Subject: Servo head for drilling and tapping

Hello,

We supply machine builders with working units for their special-purpose machines. They now ask us for a compact servo drilling power head that also taps. It has to turn the tool and feed it along the same axis, in step with the thread's pitch. We expect to take 1,500 a year and want to pay about 1,900 euros each, with motors but without drives.

The machines hold such heads by a round barrel of 74 mm, in split clamps made in two halves. At least 150 mm of the barrel must be free for the clamp. The tool end is a Jacobs taper JT6, with up to 2 kg of chuck and tool. Runout at the taper should stay within 0.02 mm.

We need a stroke of 95 mm, a rapid traverse of 250 mm/s and a continuous feed force of 1,450 N at the tool. The drives in the cabinets run on 220 V and suit a 1.8 kW spindle servo motor (5.7 N m, 3,000 rpm) and a 0.4 kW feed servo motor. The spindle bearings should last 15,000 hours at full feed force and full speed.

Retracted and without a tool, the head must fit into 360 x 200 x 680 mm, the last along the spindle, and weigh no more than 40 kg. It works in any attitude, among chips and splashing coolant. An emergency stop cuts the power to both motors, and a hanging tool must not sink then.

The machine's cables have these coupling threads: M17 x 1 for the feed motor's power, M12 x 1 for its encoder, and M8 x 1 for each of three 24 V signals (rear limit, home, forward limit). The spindle motor is wired to its own sockets. Greasing, and changing either motor, must be possible with the head left in its clamp.

Regards

The designer's answer:

**What the head has to carry**

- Drilling: 1,450 N along the axis. I allow 185 N for friction in the slide, so the feed mechanism pushes 1,635 N.
- Tapping: both motors reverse at every hole. The spindle motor peaks at 17 N m. At the feed drive's limit of 2.5 times rated torque, about 4.5 kN reach the tool.
- Hanging: 35 kg, or 343 N, on the barrel.

**Folding two motors round one axis**

1. **Only a quill moves.** The clamp holds the barrel, so a 50 mm quill slides inside it with the spindle. Both motors stay on the frame, and no cable moves.

2. **The spindle motor stands beside the head.** In line, the 503 mm from neck to taper plus a 218 mm motor make 721 mm, over the 680 allowed. A hollow motor round the quill would be short, but it is a special, and the price calls for standard servos. Folded back over a belt at 176 mm centres, the head is 608 mm high and 323 mm long.

3. **The spindle belt runs 1:1**, because the motor already has the speed and torque asked for. Two 24-tooth pulleys of 8 mm pitch have a radius of 30.6 mm. 5.7 N m pulls 187 N and 17 N m pulls 556 N, on a 20 mm belt rated at 800 N.

4. **A splined shaft bridges the stroke.** It turns in fixed bearings, and a sleeve on the spindle slides along it. At the forward stop, 27 mm of spline still engage. Its weakest section is the 11.5 mm neck with a 5 mm bore: 17,000 N mm / 288 mm³ = 59 MPa. Even tripled by the neck's sharp corners, that is below the 300 MPa or so that tempered 42CrMo4 bears in reversed torsion.

**Feeding at the thread's pitch**

5. **Ball screw, 16 x 4 mm.** An air cylinder can't follow a pitch. A rack with a 10 mm pinion radius needs 1,635 N x 0.01 m = 16 N m, 13 times the motor's rating, so it needs a reducer with its cost and backlash. Through 18 and 20 teeth, the screw gets 1.27 x 20/18 x 0.97 - 0.08 = 1.29 N m. At 90 % efficiency that is 1,822 N, and, rounded down, 1,636 N remain at the tool. 250 mm/s takes 4,170 rpm of the motor's 5,000. A preloaded C7 screw serves the price; a finer grade costs more.

6. **The screw lies 40 mm behind the spindle**, because the drive shaft fills the axis. The offset makes 1,635 N x 0.04 m = 65 N m. Two bronze bushes with centres 173 mm apart take it as 380 N each, about 0.5 MPa on the rear one. A 10 mm rod with a ball bush stops the quill from turning: 3.4 N m of peak screw torque at 28 mm gives 121 N, against 372 N rated.

7. **The feed motor stands in front**, on a slotted plate. Its belt passes round the drive shaft, with over 3 mm clear on each side. This keeps the head narrow, but makes that belt slow to change.

**Holding the tool true**

8. **A 40-degree pair of 20 x 42 x 12 bearings sits at the nose.** One of them takes the thrust: 0.57 x 1,450 = 827 N, and (13,400 / 827)³ = 4,250 million turns, or 23,600 h at 3,000 rpm. Preload takes some of that; I plan on 20,000 h, and the 15,000 h asked would leave 238 N for it. The rear bearing floats, so the nose pair alone locates the spindle. Seats and taper are ground after hardening.

9. **The barrel screws into the body** on M70 x 1.5, with a 74 mm pilot and retaining compound. If all 343 N acted at the housing's floor, 332 mm from the thread's relief groove, the stress there would be 114 N m / 13,900 mm³ = 8 MPa. Peak feed adds 4.7 kN x 0.04 m = 188 N m, or 14 MPa, and 5 MPa of pull; C45 yields above 300 MPa.

**Iron where it guides, aluminium round the spindle belt**

10. **Body and neck are grey iron.** Aluminium would grow nearly 0.03 mm more than the steel barrel over 30 K, on a pilot with 0.01 mm play.

11. **The belt housing is aluminium.** It holds about 1 dm³ of metal, so iron would add 4.5 kg and bring the head close to its limit of 40 kg. At 1,500 a year a permanent mould is worth having.

**Stopping and keeping coolant out**

12. **Polyurethane cushions stand 3 mm beyond each end of the stroke**, and the limit switches trip 0.5 mm beyond it. The feed motor has a brake. Quill, spindle and tool weigh about 6.4 kg, or 63 N. Friction would hold that too, but I don't rely on it.

13. **Seals:** a double-lip wiper and an O-ring in the front ring, lip seals at the nose and on the drive shaft, and foam under the front cover's top and round the covers' foot. The five sockets sit on a fixed panel that stays when the covers come off. The side cover's seams, the front cover's left edge, the socket panel's foot and the lid have no seal in the model yet; they need one before the coolant test.

**Making**

- Belt housing: A356, gravity die cast with 1 to 2 degrees of draft and 8 mm walls, milled, painted.
- Neck and body: sand cast round one core each, machined, painted. The neck's belt pocket is milled, so a shifted core can't thin its walls.
- Barrel (C45) and quill (42CrMo4): turned from tube, ground, hard chromed; the quill is induction hardened where it slides.
- Spindle: 16MnCr5, turned, case hardened, ground. Spline sleeve and drive shaft: 42CrMo4, turned, with broached and hobbed splines.
- Bushes: phosphor bronze, turned, and honed to match their quill.
- Front ring, nose nut, retainer and bearing cup: C45, turned. Nut bracket: C45, milled.
- Lid and motor plate: laser-cut S235. Covers, panel, strip and flag: DC01, laser cut and bent, so they need no press tools. Foam: die cut. Data and warning plates: laser-cut aluminium.
- Bought: servos (the spindle's with M10 threads in its flange), pulleys, belts, ball screw, guide rod, ball bush, bearings, seals, cushions, grease nipples, switches, sockets, made-up leads and fasteners.

**Assembly**

1. Bond both bushes into the barrel on a mandrel and screw the barrel into the body.
2. Build the spindle with its bearings and sleeve, slide it into the quill and close it with the nose nut. Insert the quill and screw on the front ring.
3. Fit ball nut, screw and thrust bearings to the bracket. Push it on the quill's tail; fit circlip and clamp screw.
4. Bolt on the neck. Tighten the thrust bearings' cup to 2 N m with the nut at home, so that it lines itself up.
5. Fit the feed motor, then the screw's pulley together with its belt.
6. Fit the drive shaft to the housing and bolt the housing on.
7. Fit flag, switches, socket panel, foot seal and covers.
8. Fit the spindle motor, its belt and the lid.

**Check against the brief**

- Barrel 74 mm: met, with 172 mm free. The front ring is 76 mm, which suits a clamp in two halves; for a closed one it must come off.
- JT6, 95 mm stroke, cable threads, 220 V: met.
- 2 kg of chuck and tool: met. Even 250 mm in front of the front bush's middle, their 20 N make only 5 N m, against 65 N m from the screw's offset.
- Feed force: 1,636 N at rated torque, or 1,573 N when drilling upward, but not yet shown as continuous. Upward, 1,450 N take 94 % of rated torque on estimated friction, so friction and the motor's derating under its cover must be settled before release; an aluminium motor plate would carry off more heat. Rapid traverse: met, 250 mm/s.
- Spindle motor of 1.8 kW, 5.7 N m: met. After the belt, about 5.5 N m reach the spindle.
- Spindle bearing life: met by calculation, about 20,000 h.
- Size: met, 323 x 174 x 608 mm over the socket caps. Mass: met, 35 kg.
- No sinking after an emergency stop: met by the brake: 63 N need 0.04 N m at the motor, and such brakes hold about its rated 1.27 N m. The spindle has none and coasts down. That stays open: its run-down must be timed, and the buyer asked whether the guard stays locked that long.
- Greasing and motor change in the clamp: met, if the machine leaves 58 mm free in front of the spindle motor, which comes out toward the tool end. Two of the four nipples lie behind covers or lid.
- Runout of 0.02 mm, pitch accuracy in tapping, sealing in every attitude (once the missing seals are added), and the feed motor's temperature under its cover: to be tested.
- Price: not costed; quotes for 1,500 a year must be set against the 1,900 euros. Standard servos, the C7 screw and sheet covers serve it.

Weak spots I accept: a new feed belt needs housing, drive shaft and screw pulley off, though the head stays clamped. The cup's four M4 screws must not exceed 2 N m, because they bear on the neck's ledge through the bearings. Bushes and quill are matched, so they are replaced together.

design.py (build123d, millimetres) builds the pieces and their assembly, and ends with product, the parts list, where each made piece names the folder of its shop programs. Its other words: bodies: what moves as one, the first standing still; joins: how the copies of a body hold; joints: a tree, each at 0 in the pose drawn; stops: copies that meet at the end of a range; couples: gears, screws, belts and cables; cables: drawn only; order: each copy with the way it comes from, and how far; show: about six seconds of the product at work; yearly: how many are made in a year; spec: the ratings, loads, sizes and flows of such a product; drives: what moves each axis; tools: tool points with their payload; unit: two parts of one bought reducer or screw. Part 1 of 4:

FILE: design.py
"""Servo drilling and tapping power head: 74 mm barrel, 95 mm stroke, 1.8 kW spindle servo, 0.4 kW feed servo."""

import math
from collections import namedtuple

from build123d import *


LOW = (Align.CENTER, Align.CENTER, Align.MIN)
HIGH = (Align.CENTER, Align.CENTER, Align.MAX)

# ---------------------------------------------------------------- layout
STROKE = 95
OVERTRAVEL, LIMIT_TRIP = 3, 0.5  # from each end of the stroke to its cushion, and to where its limit switch trips
MOTOR_X = 176  # spindle axis to spindle servo
SCREW_Y = 40  # spindle axis to ball screw
FEED_CENTRES = 92.5  # ball screw to feed servo
FEED_Y = SCREW_Y - FEED_CENTRES
ROD_AT = (26, 11)  # guide rod
BELT_TAKE_UP = 4  # travel of either servo in its slots
LEAD_IN, EDGE_BREAK, THREAD_LEAD = 0.5, 0.3, 1  # chamfers: seats, spigots and shaft ends; small bores; the barrel's threads
CLEARANCE = {2: 2.4, 4: 4.5, 5: 5.5, 6: 6.6, 8: 9, 10: 11}  # holes for screws, by thread
COUNTERBORE = {4: 8, 6: 11, 8: 15}
PITCH = {2: 0.4, 4: 0.7, 5: 0.8, 6: 1, 8: 1.25, 10: 1.5}
FINE = 1.5  # pitch of the barrel's and the nose nut's threads
RELIEF_W = 3  # run-out groove of those threads
CLAMP_GAP = 0.8  # under a bearing cap's flange, so that its screws clamp the outer rings of the narrowest matched pair
GREASE_HOLE = 2.5
UNDERCUT_R, UNDERCUT_DEPTH = 1, 0.3  # at ground shoulders, where the wheel runs out
CHROME = 0.01  # on barrel and quill, which are ground smaller by it
DOWEL_D, DOWEL_L = 6, 50  # m6 in H7, shut in between two blind holes
DOWELS = [(-36, 0), (36, 39)]  # through the neck, into housing and body
DOWEL_DEPTH = 11

# ---------------------------------------------------------------- belt housing and lid
HOUSING_PLAN = [(-68, -60), (-43, -88), (45, -88), (63, -71), (239, -71), (255, -55), (255, 55), (239, 71), (-50, 71), (-68, 53)]
HOUSING_H = 80
HOUSING_DRAFT, ROOM_DRAFT = 1.5, 2
HOUSING_WALL, HOUSING_ROOF = 8, 12
CORNER_R, EDGE_R, ROOM_R = 5, 2, 3
GROOVE_X, GROOVE_TOP, GROOVE_FLOOR, GROOVE_DEPTH = 86, 21, 11, 5
TIER_TOP = 105  # the lower tier of the neck is cast with the housing
TIER_OUT, TIER_BLEND = 2.8, 3  # its outline at floor level, outside the neck's; the radius at its foot
TIER_WALL, TIER_ROOF = 9, 17
TIER_BOLT_GRID, TIER_BOLT_SEAT = 58, 89  # four M8 into the neck
BOSS_D, BOSS_HOLE = 64, 36  # boss of the drive shaft's bearings
HUB_POCKET_D, HUB_POCKET_DEPTH = 30, 7  # room for the screw pulley's hub
BELT_WINDOW = 34  # under the feed pulley: with the lid off, the feed belt is seen there; it drains the neck
SERVO_SEAT_D, SERVO_SEAT_Z = 18.5, 69  # washer seats inside
SERVO_PAD_PLAN, PAD_DRAFT = [(107, -66), (236, -66), (244, -58), (244, 58), (236, 66), (107, 66)], 5  # faced flush with the roof
PILOT_PLAY = 0.2
EARTH_AT, EARTH_DEPTH, EARTH_WASHER = (104, -59), 8, (4.3, 8, 1.2)  # the washer's teeth cut through the paint
LID_T, LID_REBATE, LID_RIM, LID_PLAY, LID_R = 4.76, 5, 3, 0.3, 8
LID_SCREWS = [(-55.5, -35, 180), (-55.5, 35, 180), (88, -58.5, -90), (88, 58.5, 90), (242.5, -22, 0), (242.5, 22, 0)]  # x, y, way to the wall
LID_RIB_W, LID_RIB_L, LID_RIB_R, LID_THREAD = 11, 9, 1.5, 14
PRY_W, PRY_R, PRY_IN, PRY_H = 28, 8, 5.5, 7.5  # a notch at each end of the rim lets a blade behind the lid
PLATE_T = 0.46
DATA_PLATE, DATA_PLATE_AT = (77, 54), (2, 34)  # width, height; x, z
WARNING_PLATE, WARNING_PLATE_AT = (33, 123), (-4, 230)

# ---------------------------------------------------------------- neck
NECK_PLAN = [(-46, -65), (-27, -85), (24, -85), (46, -36), (46, 52), (30, 68), (-30, 68), (-46, 52)]
NECK_H, NECK_DRAFT = 31, 1
NECK_Z = TIER_TOP
POCKET_W, POCKET_Y, POCKET_H, POCKET_R = 38, (-76, 62), 22.5, 8  # for the feed belt: milled, so that the core's shift thins no wall
PULLEY_HOLE, SHAFT_HOLE = 36, 22
THRUST_SEAT_D, THRUST_SEAT_DEPTH, THRUST_HOLE = 32.6, 4, 26  # the ball screw's bearings float in it until their cup is screwed down
CUP_SINK = 3.5  # for the cup's screws, in the pocket's ceiling
BODY_BOLTS = [(-37, -14), (37, -14), (-35, 51), (35, 51)]  # M6
BODY_BOLT_SINK, BODY_BOLT_THREAD, TIER_BOLT_THREAD = 12, 14, 16
ROD_D, ROD_L, ROD_SEAT = 10, 190, 10  # a slip fit at both ends

# ---------------------------------------------------------------- body
BODY_Z = NECK_Z + NECK_H
BODY_HALF, BODY_FRONT, BODY_BACK, BODY_H = 45, -44, 67, 189
BODY_FRONT_CUT, BODY_BACK_CUT = 18, 16  # corner chamfers
WALL_FRONT = BODY_FRONT + BODY_FRONT_CUT  # the side walls end here
BODY_ROOM_H = 172
BODY_ROOM = [(-33, -30), (33, -30), (33, -21), (30, -18), (30, -4), (40, 3), (40, 33), (29.5, 33), (29.5, 54), (22.5, 61.5),
             (-22.5, 61.5), (-29.5, 54), (-29.5, 43), (-39, 36), (-39, 13), (-30, 6), (-30, -18), (-33, -21)]  # cored, with four posts
BODY_STEP_Z, BODY_STEP = 184, 3  # the top stands in from the sides, above the covers
BODY_DRAFT, EAVE_DRAFT = 1, 3
COLLAR_D, COLLAR_TOP = 83, 204
SOCKET_FLOOR, SOCKET_PILOT = 181, 10  # takes the barrel
TAIL_HOLE = 43
WINDOW_Y, WINDOW_Z, WINDOW_R = (8, 31), (20, 166), 7  # for the flag and the grease gun
SIDE_THREAD = 9  # depth of the M4 holes in the side walls

# ---------------------------------------------------------------- barrel, bushes, front ring
BARREL_D, BARREL_FIT = 74, 0.01  # h6 over its chrome, for a 74 mm split clamp
BARREL_L, BARREL_BORE = 210, 53.975
BARREL_Z = BODY_Z + SOCKET_FLOOR
BARREL_THREAD, BARREL_RELIEF = 70, 67.6  # M70 x 1.5 at both ends
BARREL_FOOT, BARREL_HEAD = 16.5, 15.2  # lengths of the threaded ends
PILOT_FIT = 0.02
BUSH_D, BUSH_GAP = 58, 0.03  # the bushes slip in and are bonded, so that their bores and the barrel keep their sizes
FRONT_BUSH_L, REAR_BUSH_L = 50, 25
GREASE_GROOVE_W, GREASE_GROOVE_DEPTH, GREASE_WAY_DEPTH = 4, 1.5, 1  # in the bushes' bores
VENT_W, VENT_R = 5, 21  # along the rear bush: the room behind the quill's shoulder breathes 67 cm3 a stroke, and spent grease leaves
CUSHION_D, CUSHION_BORE, CUSHION_H, CUSHION_SEAT = 52, 43, 6, 2  # captive round the quill's tail
RING_D, RING_H, RING_FLOOR = 76, 30, 15
RING_Z = BARREL_Z + BARREL_L - RING_FLOOR
RING_MOUTH_D, RING_MOUTH = 71, 3.3  # seals on the O-ring
RING_CHAMBER_D, RING_CHAMBER_TOP, RING_LAND_D = 56, 23, 50.6
WIPER_D, WIPER_W, WIPER_Z, WIPER_LIP_D = 58, 4, 24.5, 54
RING_NIPPLE_Z, NIPPLE_D, RING_PIN_PCD, PIN_HOLE = 20, 6, 67, 4
BAND_H, BAND_T = 10, 0.2
O_RING = (67, 2)  # bore, cord

# ---------------------------------------------------------------- quill and spindle
QUILL_Z, QUILL_L = 168, 409
QUILL_D, TAIL_D, TAIL_SEAT_D, QUILL_BORE = 50, 40, 28, 22.225
QUILL_PLAY = 0.02  # over the chrome: the bushes are honed to match their quill
TAIL_SEAT_L, TAIL_COLLAR_D, TAIL_COLLAR_L = 24, 32, 6  # the collar clears the ball bush
TAIL_L = BARREL_Z + REAR_BUSH_L - CUSHION_SEAT + CUSHION_H + OVERTRAVEL - QUILL_Z
NOSE_THREAD, NOSE_DEPTH = 45, 15  # M45 x 1.5
BEARING, REAR_BEARING = (20, 42, 12), (20, 37, 9)  # 7004 B and 6904: bore, outside, width
NOSE_NUT_H, NOSE_NUT_SPIGOT, NOSE_NUT_BORE = 16, 3, 33
SLOT_W, SLOT_DEPTH = 5, 2  # for the nose nut's spanner
NOSE_SEAL, SHAFT_SEAL, SEAL_SEAT = (20, 35, 7), (25, 40, 7), 7.3
SEAL_LEAD_ANGLE = 25  # DIN 3760: the cone that leads the nose seal's lips on to the spindle
NOSE_PAIR_Z = QUILL_Z + QUILL_L - NOSE_NUT_H - 2 * BEARING[2]
REAR_BEARING_Z = 414
REAR_FLOAT, REAR_SLIP = 1.5, 0.01  # the 6904's outer ring slides in a G6 bore, short of its end, so that the nose pair alone locates the spindle
QUILL_RELIEF_D, QUILL_RELIEF_L = 31, 4  # clears the circlip
LOCK_NUT = (20, 32, 6, 4)  # KM4: M20 x 1, outside, height, slots
SEAT_FIT = 0.01  # k5 on bearing seats
SPINDLE_Z, SPINDLE_L = 504, 104
SPINDLE_TAIL_D, SPINDLE_TAIL_L = 16, 25  # a slip fit in the sleeve
SPINDLE_COLLAR_D, SPINDLE_COLLAR_L, SPINDLE_LAND_L = 25, 7, 9
JT6_BIG, JT6_SMALL, JT6_L = 17.17, 15.85, 25.4  # Jacobs taper JT6, for a drill chuck
NUT_RELIEF_D, NUT_RELIEF_W = 18.4, 2  # run-out of the M20 x 1 threads
CROSS_PIN_D, CROSS_PIN_Z = 5, 515  # the sleeve is turned on the spindle until the two holes line up
CROSS_PIN_WALL, CROSS_PIN_TAPER, CROSS_PIN_SLOT = 1, 1, 0.6  # ISO 8752
SLEEVE_Z, SLEEVE_D, SLEEVE_END_D, SLEEVE_BORE = 372, 24, 19.8, 15.5
SLEEVE_L = SPINDLE_Z + SPINDLE_TAIL_L - SLEEVE_Z
SLEEVE_SPLINE_L, SLEEVE_SOCKET, SPLINE_LEAD = 36, 28, 1.5
Clip = namedtuple("Clip", "groove groove_w t width lug gap")  # DIN 471
SLEEVE_CLIP, BUSH_CLIP, TAIL_CLIP = Clip(19, 1.3, 1.2, 2.6, 4, 3.6), Clip(18, 1.3, 1.2, 2.6, 4, 3.6), Clip(26.6, 1.6, 1.5, 3.2, 4.7, 4.2)  # for 20, 19 and 28
SPLINE_MODULE, SPLINE_TEETH, SPLINE_BACKLASH, SPLINE_PILOT = 0.7, 19, 0.08, 12.6
SPLINE_D = SPLINE_MODULE * (SPLINE_TEETH + 2)
SPLINE_ROOT = SPLINE_MODULE * (SPLINE_TEETH - 2.5)

# ---------------------------------------------------------------- drive shaft
SHAFT_Z, SHAFT_L = 23, 476
SHAFT_PULLEY_D, SHAFT_PULLEY_L = 22, 34.5
SHAFT_PAIR_Z, SHAFT_THREAD_L = 76, 8
SHAFT_D, SHAFT_SPLINE_L, SHAFT_NECK_D, SHAFT_NECK_L = 18, 131, 11.5, 14
SHAFT_BORE, SHAFT_END_THREAD = 5, 9  # grease goes up it from an M6 nipple into the sleeve, and leaves through the spline
KEY, KEY_Z, KEY_DEPTH = (6, 25), 38, 3.5  # DIN 6885 A: section, length; its middle; depth in the shaft
RETAINER_D, RETAINER_T, RETAINER_SPIGOT, RETAINER_BORE, RETAINER_PCD, RETAINER_THREAD = 63, 9, 3, 35, 53, 13
RETAINER_Z = SHAFT_PAIR_Z - RETAINER_SPIGOT - RETAINER_T
BOSS_Z = RETAINER_Z + RETAINER_T + CLAMP_GAP

# ---------------------------------------------------------------- belts and pulleys
Belt = namedtuple("Belt", "pitch back land tooth groove")  # half a tooth: along the belt, below the land; the pulley's groove: mouth, floor, depth, corner
HTD_5M = Belt(5, 1.17, 0.57, [(0.58, 1.94), (1.07, 1.61), (1.44, 0.97), (1.8, 0)], (3.25, 3.05, 2.16, 1.48))
HTD_8M = Belt(8, 1.55, 0.69, [(0.96, 3.17), (1.76, 2.61), (2.37, 1.56), (2.9, 0)], (5.3, 4.97, 3.52, 2.41))
PULLEY_FLANGE_T = 1.5
MAIN_TEETH, MAIN_BELT_W, MAIN_HUB, MAIN_PULLEY_Z = 24, 20, (40, 10), 22.5  # HTD 8M: it pulls 190 N at rated torque and 560 N at the peak, and bears 800 N
FEED_TEETH, SCREW_TEETH, FEED_BELT_W, FEED_BELT_Z = 18, 20, 15, 116  # HTD 5M
FEED_HUB, SCREW_HUB, SET_SCREW_L = (30, 6), (25, 6), 6

# ---------------------------------------------------------------- ball screw, bracket and guide
SCREW_D, SCREW_LEAD, SCREW_THREAD_L, SCREW_HEXAGON = 16, 4, 154, 6  # a key in its free end holds it against the lock nut
SCREW_BEARING, SCREW_NUT = (12, 32, 10), (12, 22, 4, 3)  # 760201; KM1
TAB_WASHER, TAB_SLOT_R = (17, 25, 1), 4.4  # MB1: over its ring, over its tabs, thickness; floor of the screw's slot for it
SCREW_PAIR_Z = BODY_Z - THRUST_SEAT_DEPTH
SCREW_Z = SCREW_PAIR_Z + 2 * SCREW_BEARING[2]
SCREW_JOURNAL_L, SCREW_END_D, SCREW_END_L = 26, 10, 26
SCREW_KEY, SCREW_KEY_DEPTH, SCREW_KEY_Z = (3, 16), 1.8, 109
CUP_D, CUP_FLATS, CUP_H, CUP_PCD, CUP_THREAD = 52, 40, 18.2, 42, 13
CUP_Z = BODY_Z + CLAMP_GAP
NUT_D, NUT_L, NUT_FLANGE, NUT_FLATS, NUT_FLANGE_T, NUT_PCD = 28, 40, 48, 40, 10, 38
NUT_HOLES, NUT_OIL_ANGLE = [0, 45, 135, 180, 225, 315], -22.5
BRACKET_T = 19.3  # lies between the circlips of an LM10UU
BRACKET_Z = QUILL_Z + TAIL_SEAT_L - BRACKET_T
BRACKET_PLAN = [(-27, -20), (10, -20), (38, 6), (38, 30.5), (27, 30.5), (27, 50), (18, 59), (-18, 59), (-27, 50)]
BRACKET_R, BRACKET_INNER_R, BRACKET_INNER_CORNER = 2, 7, 4
CLAMP_X, CLAMP_SINK, CLAMP_THREAD, SLIT_W = -20, 11, 14, 1.6
BALL_BUSH = (10, 19, 29)  # LM10UU
BUFFER_D, BUFFER_AT, BUFFER_PAD, BUFFER_STUD_L, BUFFER_THREAD = 16, (-21, 22), 4, 6, 7.5  # the pad gives 2 at the most; the nut is then still 3 short of the screw's end
BUFFER_H = BODY_Z + BODY_ROOM_H - STROKE - OVERTRAVEL - BRACKET_Z - BRACKET_T
MOTOR_PLATE_T, MOTOR_PLATE_THREAD = 6.35, 11
MOTOR_PLATE_SCREWS = [(-36, -40), (36, -40)]  # beside the servo, where a key reaches them once the front cover is off

# ---------------------------------------------------------------- covers, switch strip and flag
SHEET_T = SHEET_R = 1.21
SHEET_GAP, SHEET_RELIEF = 0.25, 1.5
COVER_Z, COVER_H, COVER_FRONT, COVER_RIGHT, COVER_R = 139, 181, -88, 67, 6
COVER_SLANT, COVER_KINK_Y, COVER_END_Y = 7, -29, -4  # the left flank splays out to the body's side
COVER_FLOOR_X, COVER_TOP_GAP = 32, 1.2
COVER_FLOOR_NOTCH = [(44, -50), (COVER_FLOOR_X, -59)]  # round the motor plate's ear
COVER_SCREW_Z, COVER_LEFT_SCREW_Y, COVER_RIGHT_SCREW_Y = (166, 294), -13, -51
SIDE_Z, SIDE_H, SIDE_RIGHT, SIDE_FRONT = COVER_Z, 179, 94, -40
SIDE_LIP_Y, SIDE_TAB_X, SIDE_TAB_W, SIDE_SCREW_X, SIDE_SCREW_Z = -59, 77, 14, 84.5, (SIDE_Z + 14, SIDE_Z + SIDE_H - 14)
CLINCH_HOLE = 5.4
FOOT_SEAL_T, FOOT_SEAL_LAP, TOP_SEAL_T, TOP_SEAL_LAP, SEAL_R = 4, 6, 6, 12, 1.5  # closed-cell foam, squeezed by a quarter to a third; how far each goes under the sheet beside it
SEAL_PRESS, SEAL_BODY_PRESS = 0.5, 1.5  # edgewise: on the motor plate and the cover's walls, and on the cast body
STRIP_T, STRIP_Z, STRIP_H, STRIP_Y, STRIP_FOOT_Y, STRIP_RIGHT = 1.9, 156, 148, -3, -22, 68
STRIP_SCREW_Y, STRIP_SCREW_Z, STRIP_SLOT_L, STRIP_SLOT_W = -15, (212, 246), 6, 8.3
FLAG_T, FLAG_Y, FLAG_FOOT_Y, FLAG_TIP, FLAG_H = 1.21, 12, 29.5, 63, 19
FLAG_SCREW_Y, FLAG_SCREW_PITCH, FLAG_THREAD = 25, 9, 7
SWITCH_X, SWITCH_L, SWITCH_GAP = 58, 30, 1  # M8 inductive switches
FLAG_Z = (BRACKET_T - FLAG_H) / 2
SWITCH_Z = [BRACKET_Z + FLAG_Z + z for z in (-LIMIT_TRIP, FLAG_H, FLAG_H + STROKE + LIMIT_TRIP)]  # rear limit, home, forward limit: where the flag's edges trip them

# ---------------------------------------------------------------- socket panel, which stays on the body when the covers come off
PANEL_T, PANEL_Y, PANEL_FOOT_Y, PANEL_SCREW_Y, PANEL_SCREW_Z = 1.9, 32, 51, 44, (181, 276)
PANEL_X, POWER_Z, ENCODER_Z, SOCKET_PLAY = 78, 226, 258, 0.2
Socket = namedtuple("Socket", "thread pitch flange flange_t neck tail boot nut nut_t coupling nose bore contacts")  # thread: in the panel; coupling: on the nose, 1 mm pitch
SWITCH_SOCKET = Socket(10, 0.75, 13, 2, 5, 9, 0, 12, 2.5, 8, 7, 5.5, 3)  # M8 x 1 both sides, IEC 61076-2-104
ENCODER_SOCKET = Socket(16, 1.5, 20, 3, 6, 9, 5, 19, 3, 12, 9, 8.3, 8)  # M12 x 1 A, IEC 61076-2-101
POWER_SOCKET = Socket(20, 1.5, 24, 3, 6, 9, 5, 24, 3, 17, 10, 14, 6)  # M17 x 1
SOCKET_CHAMBER, SWITCH_PLUG_D, SWITCH_PLUG_L = 6, 10, 26  # behind the insert: potted, or threaded for a switch's plug
STUD_X, STUD_Z, STUD_D, STUD_L = 60, 272, 4, 10  # the panel's earth stud
TERMINAL_RING, TERMINAL_BARREL, TERMINAL_SLEEVE = (4.3, 8, 0.75), (3.3, 6.2, 11), (4.3, 7, 17)  # bore, outside, thickness; then diameter, from, to

# ---------------------------------------------------------------- spindle servo, 130 frame
SERVO_W, SERVO_FLANGE_T, SERVO_FLANGE_R = 130, 14, 8
SERVO_PCD, SERVO_PILOT, SERVO_SHAFT = 145, (110, 5), (22, 57)  # pilot and shaft
SERVO_BODY_TOP, SERVO_SHIELD_TOP, SERVO_NOTCH, SERVO_NOTCH_R = 149, 162, 44, 6
SERVO_FINS, SERVO_FIN_GAP, SERVO_FIN_DEPTH = [22.5, 26.8, 31.1, 35.4, 39.7], 2, 4
SERVO_FLUTES, SERVO_SEAM = [53, 57, 61], 0.7  # the seams lie between flange, finned case and end shield, and behind the sockets
SERVO_CAP_D, SERVO_CAP_TOP, SERVO_LUG_R, SERVO_LUG_W, SERVO_LUG_TOP = 78, 218, 50, 15, 207
SERVO_CAP_FOOT, SERVO_POSTS, SERVO_POST = (100, 4), [(-33, -46), (33, 46)], (6, 8)  # diameter and height of the cap's foot; two posts beside it
SERVO_SOCKETS = [(-78, 121), (-52, 184)]  # power, encoder: y of the pad, z
SERVO_PAD_SEAM = 6
SERVO_PAD, SERVO_SOCKET_FLANGE, SERVO_SOCKET_GRID, SERVO_SOCKET_D, SERVO_SOCKET_L = 42, 41, 33, 34, 22
DUST_CAP_D, DUST_CAP_L, DUST_CAP_WALL, DUST_CAP_GRIP = 43, 15, 3, 0.8
SERVO_TIE_ANGLES, SERVO_TIE_H, PAN_HEAD = (60, 240), 8, (7, 2.6)  # two screws on posts beside the lugs
SERVO_LABEL, SERVO_LABEL_Z, SERVO_CAP_LABEL = (33, 43), 67, (40, 30)
SERVO_STATOR, SERVO_STACK, SERVO_END_TURNS = (66, 116), (32, 104), 15
SERVO_BEARINGS = [(25, 52, 15, -2), (20, 47, 14, 148)]  # bore, outside, width, z
SERVO_DISC_Z, SERVO_BOARD_D = 178, 56
AIR_GAP, MAGNET_T, POLES = 0.75, 3, 8  # of both servos

# ---------------------------------------------------------------- feed servo, 60 frame with brake
FEED_W, FEED_L, FEED_FLANGE_T, FEED_PCD, FEED_PILOT, FEED_SHAFT = 60, 126, 7, 70, (50, 3), (14, 30)
FEED_Z = BODY_Z + MOTOR_PLATE_T
FEED_STATOR, FEED_STACK, FEED_BRAKE, FEED_DISC_Z = (29, 52), (18, 58), (70, 92), 110
FEED_BEARINGS = [(15, 32, 9, -1), (10, 26, 8, 95)]
FEED_KEY, FEED_KEY_DEPTH, FEED_KEY_Z = (5, 20), 3, -16
FEED_OUTLET, FEED_OUTLET_NOSE, FEED_LEAD_D = (5, 16, 20), (6, 10), 6.5  # height, width and length of its two sockets; height and width of their keyed noses
FEED_PLUG_H, FEED_PLUG_LEAD, FEED_PLUG_SCREWS, FEED_PLUG_THREAD = 13, 8, 15, 4.5  # angled plugs, each on two M2

SERVO_GRID = SERVO_PCD / math.sqrt(2)
FEED_GRID = FEED_PCD / math.sqrt(2)


# ================================================================ helpers
def polar(radius, angle, centre=(0, 0)):
    return centre[0] + radius * math.cos(math.radians(angle)), centre[1] + radius * math.sin(math.radians(angle))


def square(side, centre=(0, 0)):
    return [(centre[0] + i * side / 2, centre[1] + j * side / 2) for i, j in ((-1, -1), (1, -1), (1, 1), (-1, 1))]


def rise(height, angle):
    return height * math.tan(math.radians(angle))


def inset(points, distance, closed=True):
    """The polygon or path moved to its left: inward, if it runs anticlockwise."""
    moved = []
    for k, p in enumerate(points):
        before = points[k - 1] if closed or k else None
        after = points[(k + 1) % len(points)] if closed or k + 1 < len(points) else None
        ways = [(Vector(b) - Vector(a)).normalized() for a, b in ((before, p), (p, after)) if a and b]
        first, last = Vector(-ways[0].Y, ways[0].X), Vector(-ways[-1].Y, ways[-1].X)
        shift = (first + last) * (distance / (1 + first.dot(last)))
        moved.append((p[0] + shift.X, p[1] + shift.Y))
    return moved


def drafted(plan, bottom, top, angle, corner, edge=0):
    """A prism that narrows upward from its plan at z = 0, with round corners and a round top edge."""
    with BuildPart() as prism:
        for z in (bottom, top):
            with BuildSketch(Plane.XY.offset(z)):
                Polygon(*inset(plan, rise(z, angle)), align=None)
        loft(ruled=True)
        fillet([e for e in prism.edges() if e.bounding_box().size.Z > 1], corner)
        if edge:
            fillet(prism.faces().sort_by(Axis.Z)[-1].edges(), edge)
    return prism.part


def stepped(steps, lead=LEAD_IN, inside=False):
    """(radius, z) along a shaft or bore from z = 0, given (diameter, end) of each step; every edge that stands out is chamfered."""
    side, points, start = (-1 if inside else 1), [], 0
    for k, (d, end) in enumerate(steps):
        r = d / 2
        over = [side * (r - steps[n][0] / 2) if 0 <= n < len(steps) else math.inf for n in (k - 1, k + 1)]
        first, last = [min(lead, drop) if drop > 0.05 else 0 for drop in over]
        points += [(r - side * first, start), (r, start + first)] if first else [(r, start)]
        points += [(r, end - last), (r - side * last, end)] if last else [(r, end)]
        start = end
    return [p for k, p in enumerate(points) if not k or math.dist(p, points[k - 1]) > 1e-6]


def half_section(outside, inside=None):
    """The face that is revolved about z, between an outer and an inner (radius, z) line."""
    inside = inside or [(0, outside[0][1]), (0, outside[-1][1])]
    with BuildSketch(Plane.XZ) as section:
        Polygon(*outside, *inside[::-1], align=None)
    return section.sketch


def ring(bore, outside, bottom, top):
    with BuildPart() as tube:
        with Locations((0, 0, bottom)):
            Cylinder(outside / 2, top - bottom, align=LOW)
            if bore:
                Cylinder(bore / 2, top - bottom, align=LOW, mode=Mode.SUBTRACT)
    return tube.part


def blind_hole(d, depth, core):
    """A tapped or reamed hole down from z = 0: its lead-in, size d to depth, then the drill's further way and its point."""
    end = depth + max(2.5 * (d - core), 1.5)
    with BuildPart() as hole:
        revolve(half_section([(0, -end - 0.3 * core), (core / 2, -end), (core / 2, -depth), (d / 2, -depth), (d / 2, -EDGE_BREAK), (d / 2 + EDGE_BREAK, 0)], [(0, 0)]), Axis.Z)
    return hole.part


def tapped(d, depth):
    return blind_hole(d, depth, round(d - PITCH[d] + 0.01, 1))


def reamed(d, depth):
    return blind_hole(d, depth, round(d - 0.2, 1))


def facing(point, way):
    """A place whose z points along way."""
    return Location(Plane(origin=point, z_dir=way))


UP, DOWN, LEFT, RIGHT, FRONT, BACK = (0, 0, 1), (0, 0, -1), (-1, 0, 0), (1, 0, 0), (0, -1, 0), (0, 1, 0)


def seat(d, depth, lead=LEAD_IN):
    """A flat-bottomed bore down from z = 0, with its lead-in."""
    with BuildPart() as bore:
        revolve(half_section([(d / 2, -depth), (d / 2, -lead), (d / 2 + lead, 0)]), Axis.Z)
    return bore.part


def undercut(d, z, side):
    """The round groove at the end of a seat, which lies on this side of its shoulder at z."""
    with BuildPart() as groove:
        with BuildSketch(Plane.XZ):
            with Locations((d - UNDERCUT_DEPTH, z + side * UNDERCUT_R)):
                SlotOverall(d, 2 * UNDERCUT_R)
        revolve(axis=Axis.Z)
    return groove.part


def keyway(key, shaft_d, depth, z):
    """The room of a form A key on the +x side of a shaft."""
    with BuildPart() as way:
        with BuildSketch(Plane.YZ.offset(shaft_d / 2 - depth)):
            with Locations((0, z)):
                SlotOverall(key[1], key[0], rotation=90)
        extrude(amount=key[0])
    return way.part


def spline_outline(root, tip, thicker):
    """Involute teeth at 20 degrees between two diameters, the first on +x."""
    pitch_r, pressure = SPLINE_MODULE * SPLINE_TEETH / 2, math.radians(20)
    base = pitch_r * math.cos(pressure)

    def half_angle(r):
        roll = math.acos(min(base / r, 1))
        return math.degrees(math.pi / (2 * SPLINE_TEETH) + thicker / (2 * pitch_r) + math.tan(pressure) - pressure - math.tan(roll) + roll)

    radii = [root / 2, pitch_r, (pitch_r + tip / 2) / 2, tip / 2]
    if root / 2 < base - 0.1:
        radii.insert(1, base)
    flank = [(r, -half_angle(r)) for r in radii] + [(r, half_angle(r)) for r in radii[::-1]]
    return [polar(r, a + 360 * k / SPLINE_TEETH) for k in range(SPLINE_TEETH) for r, a in flank]


def bent_section(path, thickness, radii):
    """Sheet that lies left of a path, bent at each of its corners with these inside radii."""
    inner = inset(path, thickness, closed=False)
    with BuildSketch() as section:
        Polygon(*path, *inner[::-1], align=None)
        for k, r in enumerate(radii, 1):
            left = (Vector(path[k]) - Vector(path[k - 1])).cross(Vector(path[k + 1]) - Vector(path[k])).Z > 0
            for point, radius in ((path[k], r + thickness * left), (inner[k], r + thickness * (not left))):
                fillet(section.vertices().sort_by_distance((*point, 0))[0], radius)
    return section.sketch


def elbow(origin, along, wall, length):
    """The quarter round of a cover's flange: its outer corner runs from origin along one way, and the wall leaves it the other."""
    reach = SHEET_R + SHEET_T
    with BuildPart() as bend:
        with BuildSketch(Plane(origin=origin, x_dir=wall, z_dir=along)):
            with Locations((reach, reach)):
                Circle(reach)
                Circle(SHEET_R, mode=Mode.SUBTRACT)
            Rectangle(reach, reach, align=(Align.MIN, Align.MIN), mode=Mode.INTERSECT)
        extrude(amount=length)
    return bend.part


# ================================================================ castings
TIER_BOLTS = square(TIER_BOLT_GRID)
SERVO_BOLTS = square(SERVO_GRID, (MOTOR_X, 0))
RETAINER_BOLTS = [polar(RETAINER_PCD / 2, a) for a in (90, 210, 330)]
CUP_BOLTS = [polar(CUP_PCD / 2, a) for a in (45, 135, 225, 315)]
NUT_BOLTS = [polar(NUT_PCD / 2, a, (0, SCREW_Y)) for a in NUT_HOLES]
PRY_NOTCHES = [(min(HOUSING_PLAN)[0] + PRY_IN - PRY_R, 0), (max(HOUSING_PLAN)[0] - PRY_IN + PRY_R, 0)]


def tier(top):
    """Blended into the roof, as far as the housing's front."""
    floor = HOUSING_H - HOUSING_ROOF
    with BuildPart() as step:
        add(drafted(inset(NECK_PLAN, -TIER_OUT), floor, top, HOUSING_DRAFT, CORNER_R))
        add(drafted(inset(NECK_PLAN, -TIER_OUT - TIER_BLEND - 0.5), floor, HOUSING_H, HOUSING_DRAFT, CORNER_R + TIER_BLEND))
        fillet(step.faces().filter_by(Axis.Z).sort_by(Axis.Z)[1].inner_wires()[0].edges(), TIER_BLEND)
        add(drafted(HOUSING_PLAN, floor, top, HOUSING_DRAFT, CORNER_R), mode=Mode.INTERSECT)
    return step.part


def belt_housing_outside(stock=0):
    """The outer shape, with stock on the rim, the servo's pad and the tier."""
    with BuildPart() as outside:
        add(drafted(HOUSING_PLAN, -stock, HOUSING_H, HOUSING_DRAFT, CORNER_R, EDGE_R))
        with BuildSketch(Plane.XZ) as groove:
            with Locations((GROOVE_X, HOUSING_H)):
                slope = (GROOVE_TOP - GROOVE_FLOOR) / 2 / GROOVE_DEPTH
                Polygon((-GROOVE_FLOOR / 2, -GROOVE_DEPTH), (GROOVE_FLOOR / 2, -GROOVE_DEPTH), (GROOVE_TOP / 2 + slope, 1), (-GROOVE_TOP / 2 - slope, 1), align=None)
            fillet(groove.vertices().group_by(Axis.Y)[0], CORNER_R)
        extrude(amount=SERVO_W, both=True, mode=Mode.SUBTRACT)
        add(tier(TIER_TOP + stock))
        if stock:
            add(drafted(inset(SERVO_PAD_PLAN, -rise(HOUSING_H, PAD_DRAFT)), HOUSING_H - EDGE_R, HOUSING_H + stock, PAD_DRAFT, CORNER_R))
    return outside.part


def belt_housing_room(stock=0):
    """The hollow that the die's core forms, round the lid's ribs and the bearing boss."""
    ceiling, attic = HOUSING_H - HOUSING_ROOF, TIER_TOP - TIER_ROOF
    with BuildPart() as room:
        add(drafted(inset(HOUSING_PLAN, HOUSING_WALL), -stock, ceiling, ROOM_DRAFT, CORNER_R, ROOM_R))
        for x, y, way in LID_SCREWS:
            with BuildSketch(Plane.XY.offset(ceiling)):
                with Locations(Location(polar(LID_RIB_L / 2, way, (x, y)), way)):
                    width = LID_RIB_W + 2 * rise(ceiling - LID_REBATE, ROOM_DRAFT / 2)
                    SlotOverall(width + LID_RIB_L, width)
            extrude(amount=-ceiling - stock, taper=ROOM_DRAFT / 2, mode=Mode.SUBTRACT)
            fillet([e for e in room.edges(Select.NEW) if e.center().Z > 1], LID_RIB_R)
        add(drafted(inset(NECK_PLAN, TIER_WALL - rise(TIER_TOP, ROOM_DRAFT)), ceiling - ROOM_R, attic, ROOM_DRAFT, CORNER_R, ROOM_R))
        with Locations((0, 0, BOSS_Z - stock)):
            Cone(BOSS_D / 2, BOSS_D / 2 + rise(attic - BOSS_Z + stock, ROOM_DRAFT), attic - BOSS_Z + stock, align=LOW, mode=Mode.SUBTRACT)
        fillet(room.faces().filter_by(Axis.Z).sort_by(Axis.Z)[-1].inner_wires()[0].edges(), EDGE_R)
    return room.part


def lid_outline(play):
    with BuildSketch() as outline:
        Polygon(*inset(HOUSING_PLAN, LID_RIM + play), align=None)
        fillet(outline.vertices(), LID_R)
    return outline.sketch


def make_belt_housing():
    with BuildPart() as housing:
        add(belt_housing_outside())
        add(belt_housing_room(), mode=Mode.SUBTRACT)
        extrude(lid_outline(0), amount=LID_REBATE, mode=Mode.SUBTRACT)  # rebate for the lid
        with BuildSketch():
            with Locations(*PRY_NOTCHES):
                SlotOverall(PRY_W, 2 * PRY_R, rotation=90)
        extrude(amount=PRY_H, mode=Mode.SUBTRACT)
        with Locations(*[facing((x, y, LID_REBATE), DOWN) for x, y, _ in LID_SCREWS]):
            add(tapped(5, LID_THREAD), mode=Mode.SUBTRACT)
        with BuildSketch(Plane.XY.offset(HOUSING_H)):  # the servo's pilot and screws slide to tension the belt
            with Locations((MOTOR_X, 0)):
                SlotCenterToCenter(BELT_TAKE_UP, SERVO_PILOT[0] + PILOT_PLAY)
            with Locations(*SERVO_BOLTS):
                SlotCenterToCenter(BELT_TAKE_UP, CLEARANCE[10])
        extrude(amount=-HOUSING_ROOF, mode=Mode.SUBTRACT)
        with BuildSketch(Plane.XY.offset(SERVO_SEAT_Z)):
            with Locations(*SERVO_BOLTS):
                SlotCenterToCenter(BELT_TAKE_UP, SERVO_SEAT_D)
        extrude(amount=-SERVO_SEAT_Z, mode=Mode.SUBTRACT)
        with Locations(facing((0, 0, BOSS_Z), DOWN)):  # seat of the drive shaft's bearings
            add(seat(BEARING[1], SHAFT_PAIR_Z + 2 * BEARING[2] - BOSS_Z), mode=Mode.SUBTRACT)
        add(ring(0, BOSS_HOLE, BOSS_Z, TIER_TOP), mode=Mode.SUBTRACT)
        with Locations(*[facing((x, y, BOSS_Z), DOWN) for x, y in RETAINER_BOLTS]):
            add(tapped(5, RETAINER_THREAD), mode=Mode.SUBTRACT)
        with Locations(*TIER_BOLTS):
            add(ring(0, COUNTERBORE[8], 0, TIER_BOLT_SEAT), mode=Mode.SUBTRACT)
            add(ring(0, CLEARANCE[8], TIER_BOLT_SEAT, TIER_TOP), mode=Mode.SUBTRACT)
        with Locations(*[(x, y, TIER_TOP) for x, y in DOWELS]):
            add(reamed(DOWEL_D, DOWEL_DEPTH), mode=Mode.SUBTRACT)
        with Locations((0, SCREW_Y, TIER_TOP)):
            Cylinder(HUB_POCKET_D / 2, HUB_POCKET_DEPTH, align=HIGH, mode=Mode.SUBTRACT)
        with Locations((0, FEED_Y, TIER_TOP)):
            Hole(BELT_WINDOW / 2, TIER_ROOF + 1)
        with Locations((*EARTH_AT, HOUSING_H)):
            add(tapped(4, EARTH_DEPTH), mode=Mode.SUBTRACT)
    return housing.part


def make_lid():
    with BuildPart() as lid:
        extrude(lid_outline(LID_PLAY), amount=LID_T)
        with Locations(*[facing((x, y, 0), DOWN) for x, y, _ in LID_SCREWS]):
            CounterSinkHole(CLEARANCE[5] / 2, COUNTERSUNK[5] / 2, counter_sink_angle=90)
    return lid.part


def neck_outside(stock=0):
    return drafted(NECK_PLAN, -stock, NECK_H + stock, NECK_DRAFT, CORNER_R)


POCKET_PLAN = [(-POCKET_W / 2, POCKET_Y[0]), (POCKET_W / 2, POCKET_Y[0]), (POCKET_W / 2, POCKET_Y[1]), (-POCKET_W / 2, POCKET_Y[1])]


def make_neck():
    with BuildPart() as neck:
        add(neck_outside())
        with BuildSketch() as pocket:
            Polygon(*POCKET_PLAN, align=None)
            fillet(pocket.vertices(), POCKET_R)
        extrude(amount=POCKET_H, mode=Mode.SUBTRACT)
        with BuildSketch(Plane.XY.offset(NECK_H)):  # through the deck: feed pulley, drive shaft, lock nut
            with Locations((0, FEED_Y)):
                SlotCenterToCenter(BELT_TAKE_UP, PULLEY_HOLE, rotation=90)
            Circle(SHAFT_HOLE / 2)
            with Locations((0, SCREW_Y)):
                Circle(THRUST_HOLE / 2)
        extrude(amount=POCKET_H - NECK_H, mode=Mode.SUBTRACT)
        with Locations((0, SCREW_Y, NECK_H)):
            add(seat(THRUST_SEAT_D, THRUST_SEAT_DEPTH), mode=Mode.SUBTRACT)
        with Locations(*[facing((x, y + SCREW_Y, POCKET_H), DOWN) for x, y in CUP_BOLTS]):
            CounterBoreHole(CLEARANCE[4] / 2, COUNTERBORE[4] / 2, CUP_SINK, NECK_H - POCKET_H + 1)
        with Locations(*[(x, y, NECK_H) for x, y in MOTOR_PLATE_SCREWS]):
            add(tapped(5, MOTOR_PLATE_THREAD), mode=Mode.SUBTRACT)
        with Locations((*ROD_AT, NECK_H)):
            add(reamed(ROD_D + PILOT_FIT, ROD_SEAT), mode=Mode.SUBTRACT)
        with Locations(*[(x, y, NECK_H) for x, y in DOWELS]):
            add(seat(DOWEL_D, NECK_H, EDGE_BREAK), mode=Mode.SUBTRACT)
        with Locations(*[facing((x, y, 0), DOWN) for x, y in BODY_BOLTS]):
            CounterBoreHole(CLEARANCE[6] / 2, COUNTERBORE[6] / 2, BODY_BOLT_SINK)
        with Locations(*[facing((x, y, 0), DOWN) for x, y in TIER_BOLTS]):
            add(tapped(8, TIER_BOLT_THREAD), mode=Mode.SUBTRACT)
    return neck.part


def body_outside(stock=0):
    """The outer shape, parted at y = 0; with stock, the faces that are machined lean in from there."""
    lean = BODY_DRAFT if stock else 0
    ridge = [(BODY_HALF + stock + rise(BODY_BACK - BODY_BACK_CUT, lean), 0)] if stock else []
    half = [(BODY_HALF - BODY_FRONT_CUT, BODY_FRONT), (BODY_HALF + stock, WALL_FRONT + stock), *ridge, (BODY_HALF + stock, BODY_BACK - BODY_BACK_CUT - stock), (BODY_HALF - BODY_BACK_CUT, BODY_BACK)]
    side = [(BODY_FRONT, BODY_ROOM_H + rise(BODY_FRONT_CUT, EAVE_DRAFT)), (WALL_FRONT, BODY_ROOM_H), (WALL_FRONT, -stock + rise(-WALL_FRONT, lean)), (0, -stock),
            (BODY_BACK, -stock + rise(BODY_BACK, lean)), (BODY_BACK, BODY_H - rise(BODY_BACK, BODY_DRAFT)), (0, BODY_H), (BODY_FRONT, BODY_H - rise(-BODY_FRONT, BODY_DRAFT))]
    with BuildPart() as outside:
        with BuildSketch(Plane.XY.offset(-stock)):
            Polygon(*half, *[(-x, y) for x, y in half[::-1]], align=None)
        extrude(amount=BODY_H + stock)
        with BuildSketch(Plane.YZ):
            Polygon(*side, align=None)
        extrude(amount=BODY_BACK, both=True, mode=Mode.INTERSECT)
        add(ring(0, COLLAR_D, BODY_STEP_Z, COLLAR_TOP + stock))
        fillet([e for e in outside.edges() if e.geom_type != GeomType.LINE and e.center().Z < BODY_H + 1], EDGE_R)
        if stock:
            with Locations((0, 0, COLLAR_TOP + stock)):
                Cone(COLLAR_D / 2, 0, rise(COLLAR_D / 2, EAVE_DRAFT), align=LOW)
    return outside.part


def body_room(below=0):
    with BuildPart() as room:
        with BuildSketch(Plane.XY.offset(-below)) as plan:
            Polygon(*BODY_ROOM, align=None)
            fillet(plan.vertices().filter_by_position(Axis.Y, WALL_FRONT, BODY_BACK), ROOM_R)
        extrude(amount=BODY_ROOM_H + below)
        fillet([e for e in room.edges().group_by(Axis.Z)[-1] if e.center().Y > BODY_ROOM[0][1] + 1], EDGE_R)
    return room.part


SOCKET_BORE = [(TAIL_HOLE / 2, BODY_ROOM_H), (TAIL_HOLE / 2, SOCKET_FLOOR), (BARREL_THREAD / 2, SOCKET_FLOOR), (BARREL_THREAD / 2, COLLAR_TOP - SOCKET_PILOT),
               (BARREL_D / 2, COLLAR_TOP - SOCKET_PILOT), (BARREL_D / 2, COLLAR_TOP - LEAD_IN), (BARREL_D / 2 + LEAD_IN, COLLAR_TOP)]
INNER_RELIEF = 0.5  # an inside thread's run-out, over its diameter
COLLAR_NIPPLE_Z, COLLAR_NIPPLE_DEPTH = SOCKET_FLOOR + BARREL_FOOT, (COLLAR_D - BARREL_THREAD) / 2
LEFT_HOLES = [(COVER_LEFT_SCREW_Y, z - BODY_Z) for z in COVER_SCREW_Z]
RIGHT_HOLES = [(STRIP_SCREW_Y, z - BODY_Z) for z in STRIP_SCREW_Z] + [(PANEL_SCREW_Y, z - BODY_Z) for z in PANEL_SCREW_Z]


def make_body():
    with BuildPart() as body:
        add(body_outside())
        add(body_room(), mode=Mode.SUBTRACT)
        with Locations((-BODY_HALF, 0, BODY_STEP_Z), (BODY_HALF, 0, BODY_STEP_Z)):
            Box(2 * BODY_STEP, 2 * BODY_BACK, COLLAR_TOP - BODY_STEP_Z, align=LOW, mode=Mode.SUBTRACT)
        revolve(half_section(SOCKET_BORE), Axis.Z, mode=Mode.SUBTRACT)
        add(ring(0, BARREL_THREAD + INNER_RELIEF, SOCKET_FLOOR, SOCKET_FLOOR + RELIEF_W), mode=Mode.SUBTRACT)
        with Locations(facing((0, COLLAR_D / 2, COLLAR_NIPPLE_Z), BACK)):  # a nipple greases the rear bush through the barrel's thread relief
            Hole(NIPPLE_D / 2, COLLAR_NIPPLE_DEPTH)
        with Locations(ROD_AT):
            add(ring(0, ROD_D + PILOT_FIT, BODY_ROOM_H, SOCKET_FLOOR), mode=Mode.SUBTRACT)
        with BuildSketch(Plane.YZ.offset(BODY_HALF)):
            with Locations((sum(WINDOW_Y) / 2, sum(WINDOW_Z) / 2)):
                RectangleRounded(WINDOW_Y[1] - WINDOW_Y[0], WINDOW_Z[1] - WINDOW_Z[0], WINDOW_R)
        extrude(amount=-WINDOW_R, mode=Mode.SUBTRACT)
        with Locations(*[facing((x, y, 0), DOWN) for x, y in BODY_BOLTS]):
            add(tapped(6, BODY_BOLT_THREAD), mode=Mode.SUBTRACT)
        with Locations(*[facing((x, y, 0), DOWN) for x, y in DOWELS]):
            add(reamed(DOWEL_D, DOWEL_DEPTH), mode=Mode.SUBTRACT)
        with Locations(*[facing((-BODY_HALF, y, z), LEFT) for y, z in LEFT_HOLES], *[facing((BODY_HALF, y, z), RIGHT) for y, z in RIGHT_HOLES]):
            add(tapped(4, SIDE_THREAD), mode=Mode.SUBTRACT)
    return body.part


# ================================================================ turned pieces: steps are (diameter, where it ends)
BARREL_STEPS = [(BARREL_THREAD, BARREL_FOOT), (BARREL_D - BARREL_FIT - 2 * CHROME, BARREL_L - BARREL_HEAD), (BARREL_THREAD, BARREL_L)]
BARREL_BORES = [(BUSH_D, REAR_BUSH_L), (BARREL_BORE, BARREL_L - FRONT_BUSH_L), (BUSH_D, BARREL_L)]
BARREL_RELIEFS = [BARREL_FOOT - RELIEF_W, BARREL_L - BARREL_HEAD]
REAR_GREASE_Z = BARREL_FOOT - RELIEF_W / 2


def make_barrel():
    with BuildPart() as barrel:
        revolve(half_section(stepped(BARREL_STEPS, THREAD_LEAD), stepped(BARREL_BORES, inside=True)), Axis.Z)
        for z in BARREL_RELIEFS:  # the upper one holds the O-ring
            add(ring(BARREL_RELIEF, BARREL_D, z, z + RELIEF_W), mode=Mode.SUBTRACT)
        with Locations(facing((0, BARREL_RELIEF / 2, REAR_GREASE_Z), BACK)):  # grease for the rear bush
            Hole(GREASE_HOLE / 2, BARREL_RELIEF / 4)
    return barrel.part


FRONT_BUSH_STEPS, FRONT_BUSH_BORES = [(BUSH_D - BUSH_GAP, FRONT_BUSH_L)], [(QUILL_D, FRONT_BUSH_L)]
FRONT_GROOVE = (QUILL_D + 2 * GREASE_GROOVE_DEPTH, (FRONT_BUSH_L - GREASE_GROOVE_W) / 2, (FRONT_BUSH_L + GREASE_GROOVE_W) / 2)  # diameter, from, to
GREASE_WAYS = [(0, FRONT_BUSH_L / 2, FRONT_BUSH_L), (180, 0, FRONT_BUSH_L / 2)]  # angle, from, to
GREASE_WAY_W, GREASE_WAY_R = 3, QUILL_D / 2 + GREASE_WAY_DEPTH


def make_front_bush():  # grease comes down one way from the front ring, goes round the groove and leaves by the other
    with BuildPart() as bush:
        revolve(half_section(stepped(FRONT_BUSH_STEPS), stepped(FRONT_BUSH_BORES, inside=True)), Axis.Z)
        add(ring(0, *FRONT_GROOVE), mode=Mode.SUBTRACT)
        for angle, start, end in GREASE_WAYS:
            with Locations(Location((0, 0, start), (0, 0, angle))):
                Box(GREASE_WAY_R, GREASE_WAY_W, end - start, align=(Align.MIN, Align.CENTER, Align.MIN), mode=Mode.SUBTRACT)
    return bush.part


REAR_BUSH_STEPS, REAR_BUSH_BORES = [(BUSH_D - BUSH_GAP, REAR_BUSH_L)], [(TAIL_D, REAR_BUSH_L - CUSHION_SEAT), (CUSHION_D, REAR_BUSH_L)]
REAR_GROOVE_Z = (REAR_GREASE_Z - GREASE_GROOVE_W / 2, REAR_GREASE_Z + GREASE_GROOVE_W / 2)
REAR_GROOVE_IN, REAR_GROOVE_OUT = TAIL_D + 2 * GREASE_GROOVE_DEPTH, BUSH_D - 2 * GREASE_GROOVE_DEPTH


def make_rear_bush():  # grease goes round the outer groove, through the wall and round the inner groove to the vent
    with BuildPart() as bush:
        revolve(half_section(stepped(REAR_BUSH_STEPS), stepped(REAR_BUSH_BORES, inside=True)), Axis.Z)
        add(ring(REAR_GROOVE_OUT, BUSH_D, *REAR_GROOVE_Z), mode=Mode.SUBTRACT)
        add(ring(0, REAR_GROOVE_IN, *REAR_GROOVE_Z), mode=Mode.SUBTRACT)
        with Locations(facing((-REAR_GROOVE_OUT / 2, 0, REAR_GREASE_Z), LEFT)):
            Hole(GREASE_HOLE / 2, BUSH_D / 4)
        Box(VENT_R, VENT_W, REAR_BUSH_L, align=(Align.MIN, Align.CENTER, Align.MIN), mode=Mode.SUBTRACT)
    return bush.part


RING_STEPS = [(RING_D, RING_H)]
RING_BORES = [(RING_MOUTH_D, RING_MOUTH), (BARREL_THREAD, RING_FLOOR), (RING_CHAMBER_D, RING_CHAMBER_TOP), (RING_LAND_D, WIPER_Z + WIPER_W), (WIPER_LIP_D, RING_H)]
RING_NIPPLE_DEPTH = (RING_D - RING_CHAMBER_D) / 2 + 2
RING_PINS = [polar(RING_PIN_PCD / 2, a) for a in (0, 180)]


def make_front_ring():
    with BuildPart() as cap:
        revolve(half_section(stepped(RING_STEPS), stepped(RING_BORES, EDGE_BREAK, inside=True)), Axis.Z)
        add(ring(0, BARREL_THREAD + INNER_RELIEF, RING_FLOOR - RELIEF_W, RING_FLOOR), mode=Mode.SUBTRACT)
        add(ring(0, WIPER_D, WIPER_Z, WIPER_Z + WIPER_W), mode=Mode.SUBTRACT)
        with Locations(facing((0, RING_D / 2, RING_NIPPLE_Z), BACK)):  # for the grease nipple
            Hole(NIPPLE_D / 2, RING_NIPPLE_DEPTH)
        with Locations(*[(x, y, RING_H) for x, y in RING_PINS]):  # for a pin spanner
            Hole(PIN_HOLE / 2, PIN_HOLE)
    return cap.part

QUILL_SHOULDER, QUILL_SEAT = REAR_BEARING_Z - REAR_FLOAT - QUILL_Z, NOSE_PAIR_Z - QUILL_Z
QUILL_STEPS = [(TAIL_SEAT_D - PILOT_FIT, TAIL_SEAT_L), (TAIL_COLLAR_D, TAIL_SEAT_L + TAIL_COLLAR_L), (TAIL_D - QUILL_PLAY - 2 * CHROME, TAIL_L), (QUILL_D - QUILL_PLAY - 2 * CHROME, QUILL_L)]
QUILL_UNDERCUTS = [(*QUILL_STEPS[k], -1) for k in (0, 2)]
QUILL_BORES = [(QUILL_BORE, QUILL_SHOULDER - QUILL_RELIEF_L), (QUILL_RELIEF_D, QUILL_SHOULDER), (REAR_BEARING[1] + REAR_SLIP, QUILL_SEAT), (BEARING[1], QUILL_L - NOSE_DEPTH), (NOSE_THREAD, QUILL_L)]
TAIL_GROOVE_Z = (TAIL_SEAT_L - BRACKET_T - TAIL_CLIP.groove_w, TAIL_SEAT_L - BRACKET_T)


def make_quill():
    with BuildPart() as quill:
        revolve(half_section(stepped(QUILL_STEPS), stepped(QUILL_BORES, 0, inside=True)), Axis.Z)
        add(ring(0, NOSE_THREAD + INNER_RELIEF, QUILL_L - NOSE_DEPTH, QUILL_L - NOSE_DEPTH + RELIEF_W), mode=Mode.SUBTRACT)
        add(ring(0, BEARING[1] + INNER_RELIEF, QUILL_SEAT, QUILL_SEAT + 2 * UNDERCUT_R), mode=Mode.SUBTRACT)  # the wheel runs out here
        for place in QUILL_UNDERCUTS:
            add(undercut(*place), mode=Mode.SUBTRACT)
        add(ring(TAIL_CLIP.groove, TAIL_D, *TAIL_GROOVE_Z), mode=Mode.SUBTRACT)  # a circlip behind the bracket takes the pull
        mouths = [(QUILL_BORE, 0), *QUILL_BORES[2:4]]
        chamfer([e for e in quill.edges().filter_by(GeomType.CIRCLE) if any(math.dist((2 * e.radius, e.arc_center.Z), mouth) < 0.001 for mouth in mouths)], LEAD_IN)
    return quill.part


NOSE_NUT_STEPS = [(BEARING[1] - 0.4, NOSE_NUT_SPIGOT), (NOSE_THREAD, NOSE_NUT_H)]
NOSE_NUT_BORES = [(NOSE_NUT_BORE, NOSE_NUT_H - SEAL_SEAT), (NOSE_SEAL[1], NOSE_NUT_H)]


def make_nose_nut():
    with BuildPart() as nut:
        revolve(half_section(stepped(NOSE_NUT_STEPS), stepped(NOSE_NUT_BORES, EDGE_BREAK, inside=True)), Axis.Z)
        with Locations(Location((0, 0, NOSE_NUT_H)), Location((0, 0, NOSE_NUT_H), (0, 0, 90))):
            Box(QUILL_D, SLOT_W, SLOT_DEPTH, align=HIGH, mode=Mode.SUBTRACT)
    return nut.part


SPINDLE_SEAT = NOSE_PAIR_Z - SPINDLE_Z
SPINDLE_COLLAR = SPINDLE_SEAT + 2 * BEARING[2]
SPINDLE_LAND = SPINDLE_COLLAR + SPINDLE_COLLAR_L
SPINDLE_CONE = SPINDLE_LAND + SPINDLE_LAND_L
SPINDLE_STEPS = [(SPINDLE_TAIL_D - PILOT_FIT, SPINDLE_TAIL_L), (LOCK_NUT[0], SPINDLE_SEAT), (BEARING[0] + SEAT_FIT, SPINDLE_COLLAR), (SPINDLE_COLLAR_D, SPINDLE_LAND),
                 (NOSE_SEAL[0], SPINDLE_CONE)]
SPINDLE_UNDERCUTS = [(*SPINDLE_STEPS[k], -1) for k in (0, 2)] + [(NOSE_SEAL[0], SPINDLE_LAND, 1)]
SPINDLE_LEAD = [(NOSE_SEAL[0] / 2, SPINDLE_CONE), (JT6_BIG / 2, SPINDLE_CONE + rise((NOSE_SEAL[0] - JT6_BIG) / 2, 90 - SEAL_LEAD_ANGLE))]
SPINDLE_TAPER = [(JT6_BIG / 2, SPINDLE_L - JT6_L), (JT6_SMALL / 2 + 0.03, SPINDLE_L - 1), (JT6_SMALL / 2 - 1, SPINDLE_L)]


def make_spindle():
    with BuildPart() as spindle:
        revolve(half_section(stepped(SPINDLE_STEPS)[:-2] + SPINDLE_LEAD + SPINDLE_TAPER), Axis.Z)
        add(ring(NUT_RELIEF_D, SPINDLE_COLLAR_D, SPINDLE_SEAT - NUT_RELIEF_W / 2, SPINDLE_SEAT + NUT_RELIEF_W / 2), mode=Mode.SUBTRACT)
        for place in SPINDLE_UNDERCUTS:
            add(undercut(*place), mode=Mode.SUBTRACT)
        with Locations(facing((0, 0, CROSS_PIN_Z - SPINDLE_Z), RIGHT)):
            Hole(CROSS_PIN_D / 2)
    return spindle.part


SLEEVE_SEAT = REAR_BEARING_Z - SLEEVE_Z
SLEEVE_STEPS = [(SLEEVE_END_D, SLEEVE_SEAT), (REAR_BEARING[0] + SEAT_FIT, SLEEVE_SEAT + REAR_BEARING[2]), (SLEEVE_D, SLEEVE_L)]
SLEEVE_UNDERCUT = (*SLEEVE_STEPS[1], -1)
SLEEVE_SPLINE = spline_outline(SPLINE_PILOT - 0.1, SPLINE_D + 0.3, 0)
SLEEVE_INSIDE = [(SPLINE_PILOT / 2 + SPLINE_LEAD, 0), (SPLINE_PILOT / 2, SPLINE_LEAD), (SPLINE_PILOT / 2, SLEEVE_SPLINE_L - 0.3 * (SLEEVE_BORE - SPLINE_PILOT)), (SLEEVE_BORE / 2, SLEEVE_SPLINE_L),
                 (SLEEVE_BORE / 2, SLEEVE_L - SLEEVE_SOCKET), (SPINDLE_TAIL_D / 2, SLEEVE_L - SLEEVE_SOCKET), (SPINDLE_TAIL_D / 2, SLEEVE_L - LEAD_IN), (SPINDLE_TAIL_D / 2 + LEAD_IN, SLEEVE_L)]


def make_spline_sleeve():
    with BuildPart() as sleeve:
        revolve(half_section(stepped(SLEEVE_STEPS), SLEEVE_INSIDE), Axis.Z)
        add(ring(SLEEVE_CLIP.groove, SLEEVE_D, SLEEVE_SEAT - SLEEVE_CLIP.groove_w, SLEEVE_SEAT), mode=Mode.SUBTRACT)
        add(undercut(*SLEEVE_UNDERCUT), mode=Mode.SUBTRACT)
        with BuildSketch():
            Polygon(*SLEEVE_SPLINE, align=None)
        extrude(amount=SLEEVE_SPLINE_L, mode=Mode.SUBTRACT)
        with Locations(facing((0, 0, CROSS_PIN_Z - SLEEVE_Z), RIGHT)):
            Hole(CROSS_PIN_D / 2)
    return sleeve.part


SHAFT_SEAT = SHAFT_PAIR_Z - SHAFT_Z
SHAFT_NUT = SHAFT_SEAT + 2 * BEARING[2]
SHAFT_SPLINE = SHAFT_L - SHAFT_SPLINE_L
SHAFT_STEPS = [(SHAFT_PULLEY_D - PILOT_FIT, SHAFT_PULLEY_L), (SHAFT_SEAL[0], SHAFT_SEAT), (BEARING[0] + SEAT_FIT, SHAFT_NUT), (LOCK_NUT[0], SHAFT_NUT + SHAFT_THREAD_L),
               (SHAFT_D, SHAFT_SPLINE - SHAFT_NECK_L), (SPLINE_D, SHAFT_L)]
SHAFT_BORES = [(6, SHAFT_END_THREAD), (SHAFT_BORE, SHAFT_L)]
SHAFT_UNDERCUTS = [(*SHAFT_STEPS[0], -1), (SHAFT_STEPS[2][0], SHAFT_SEAT, 1)]
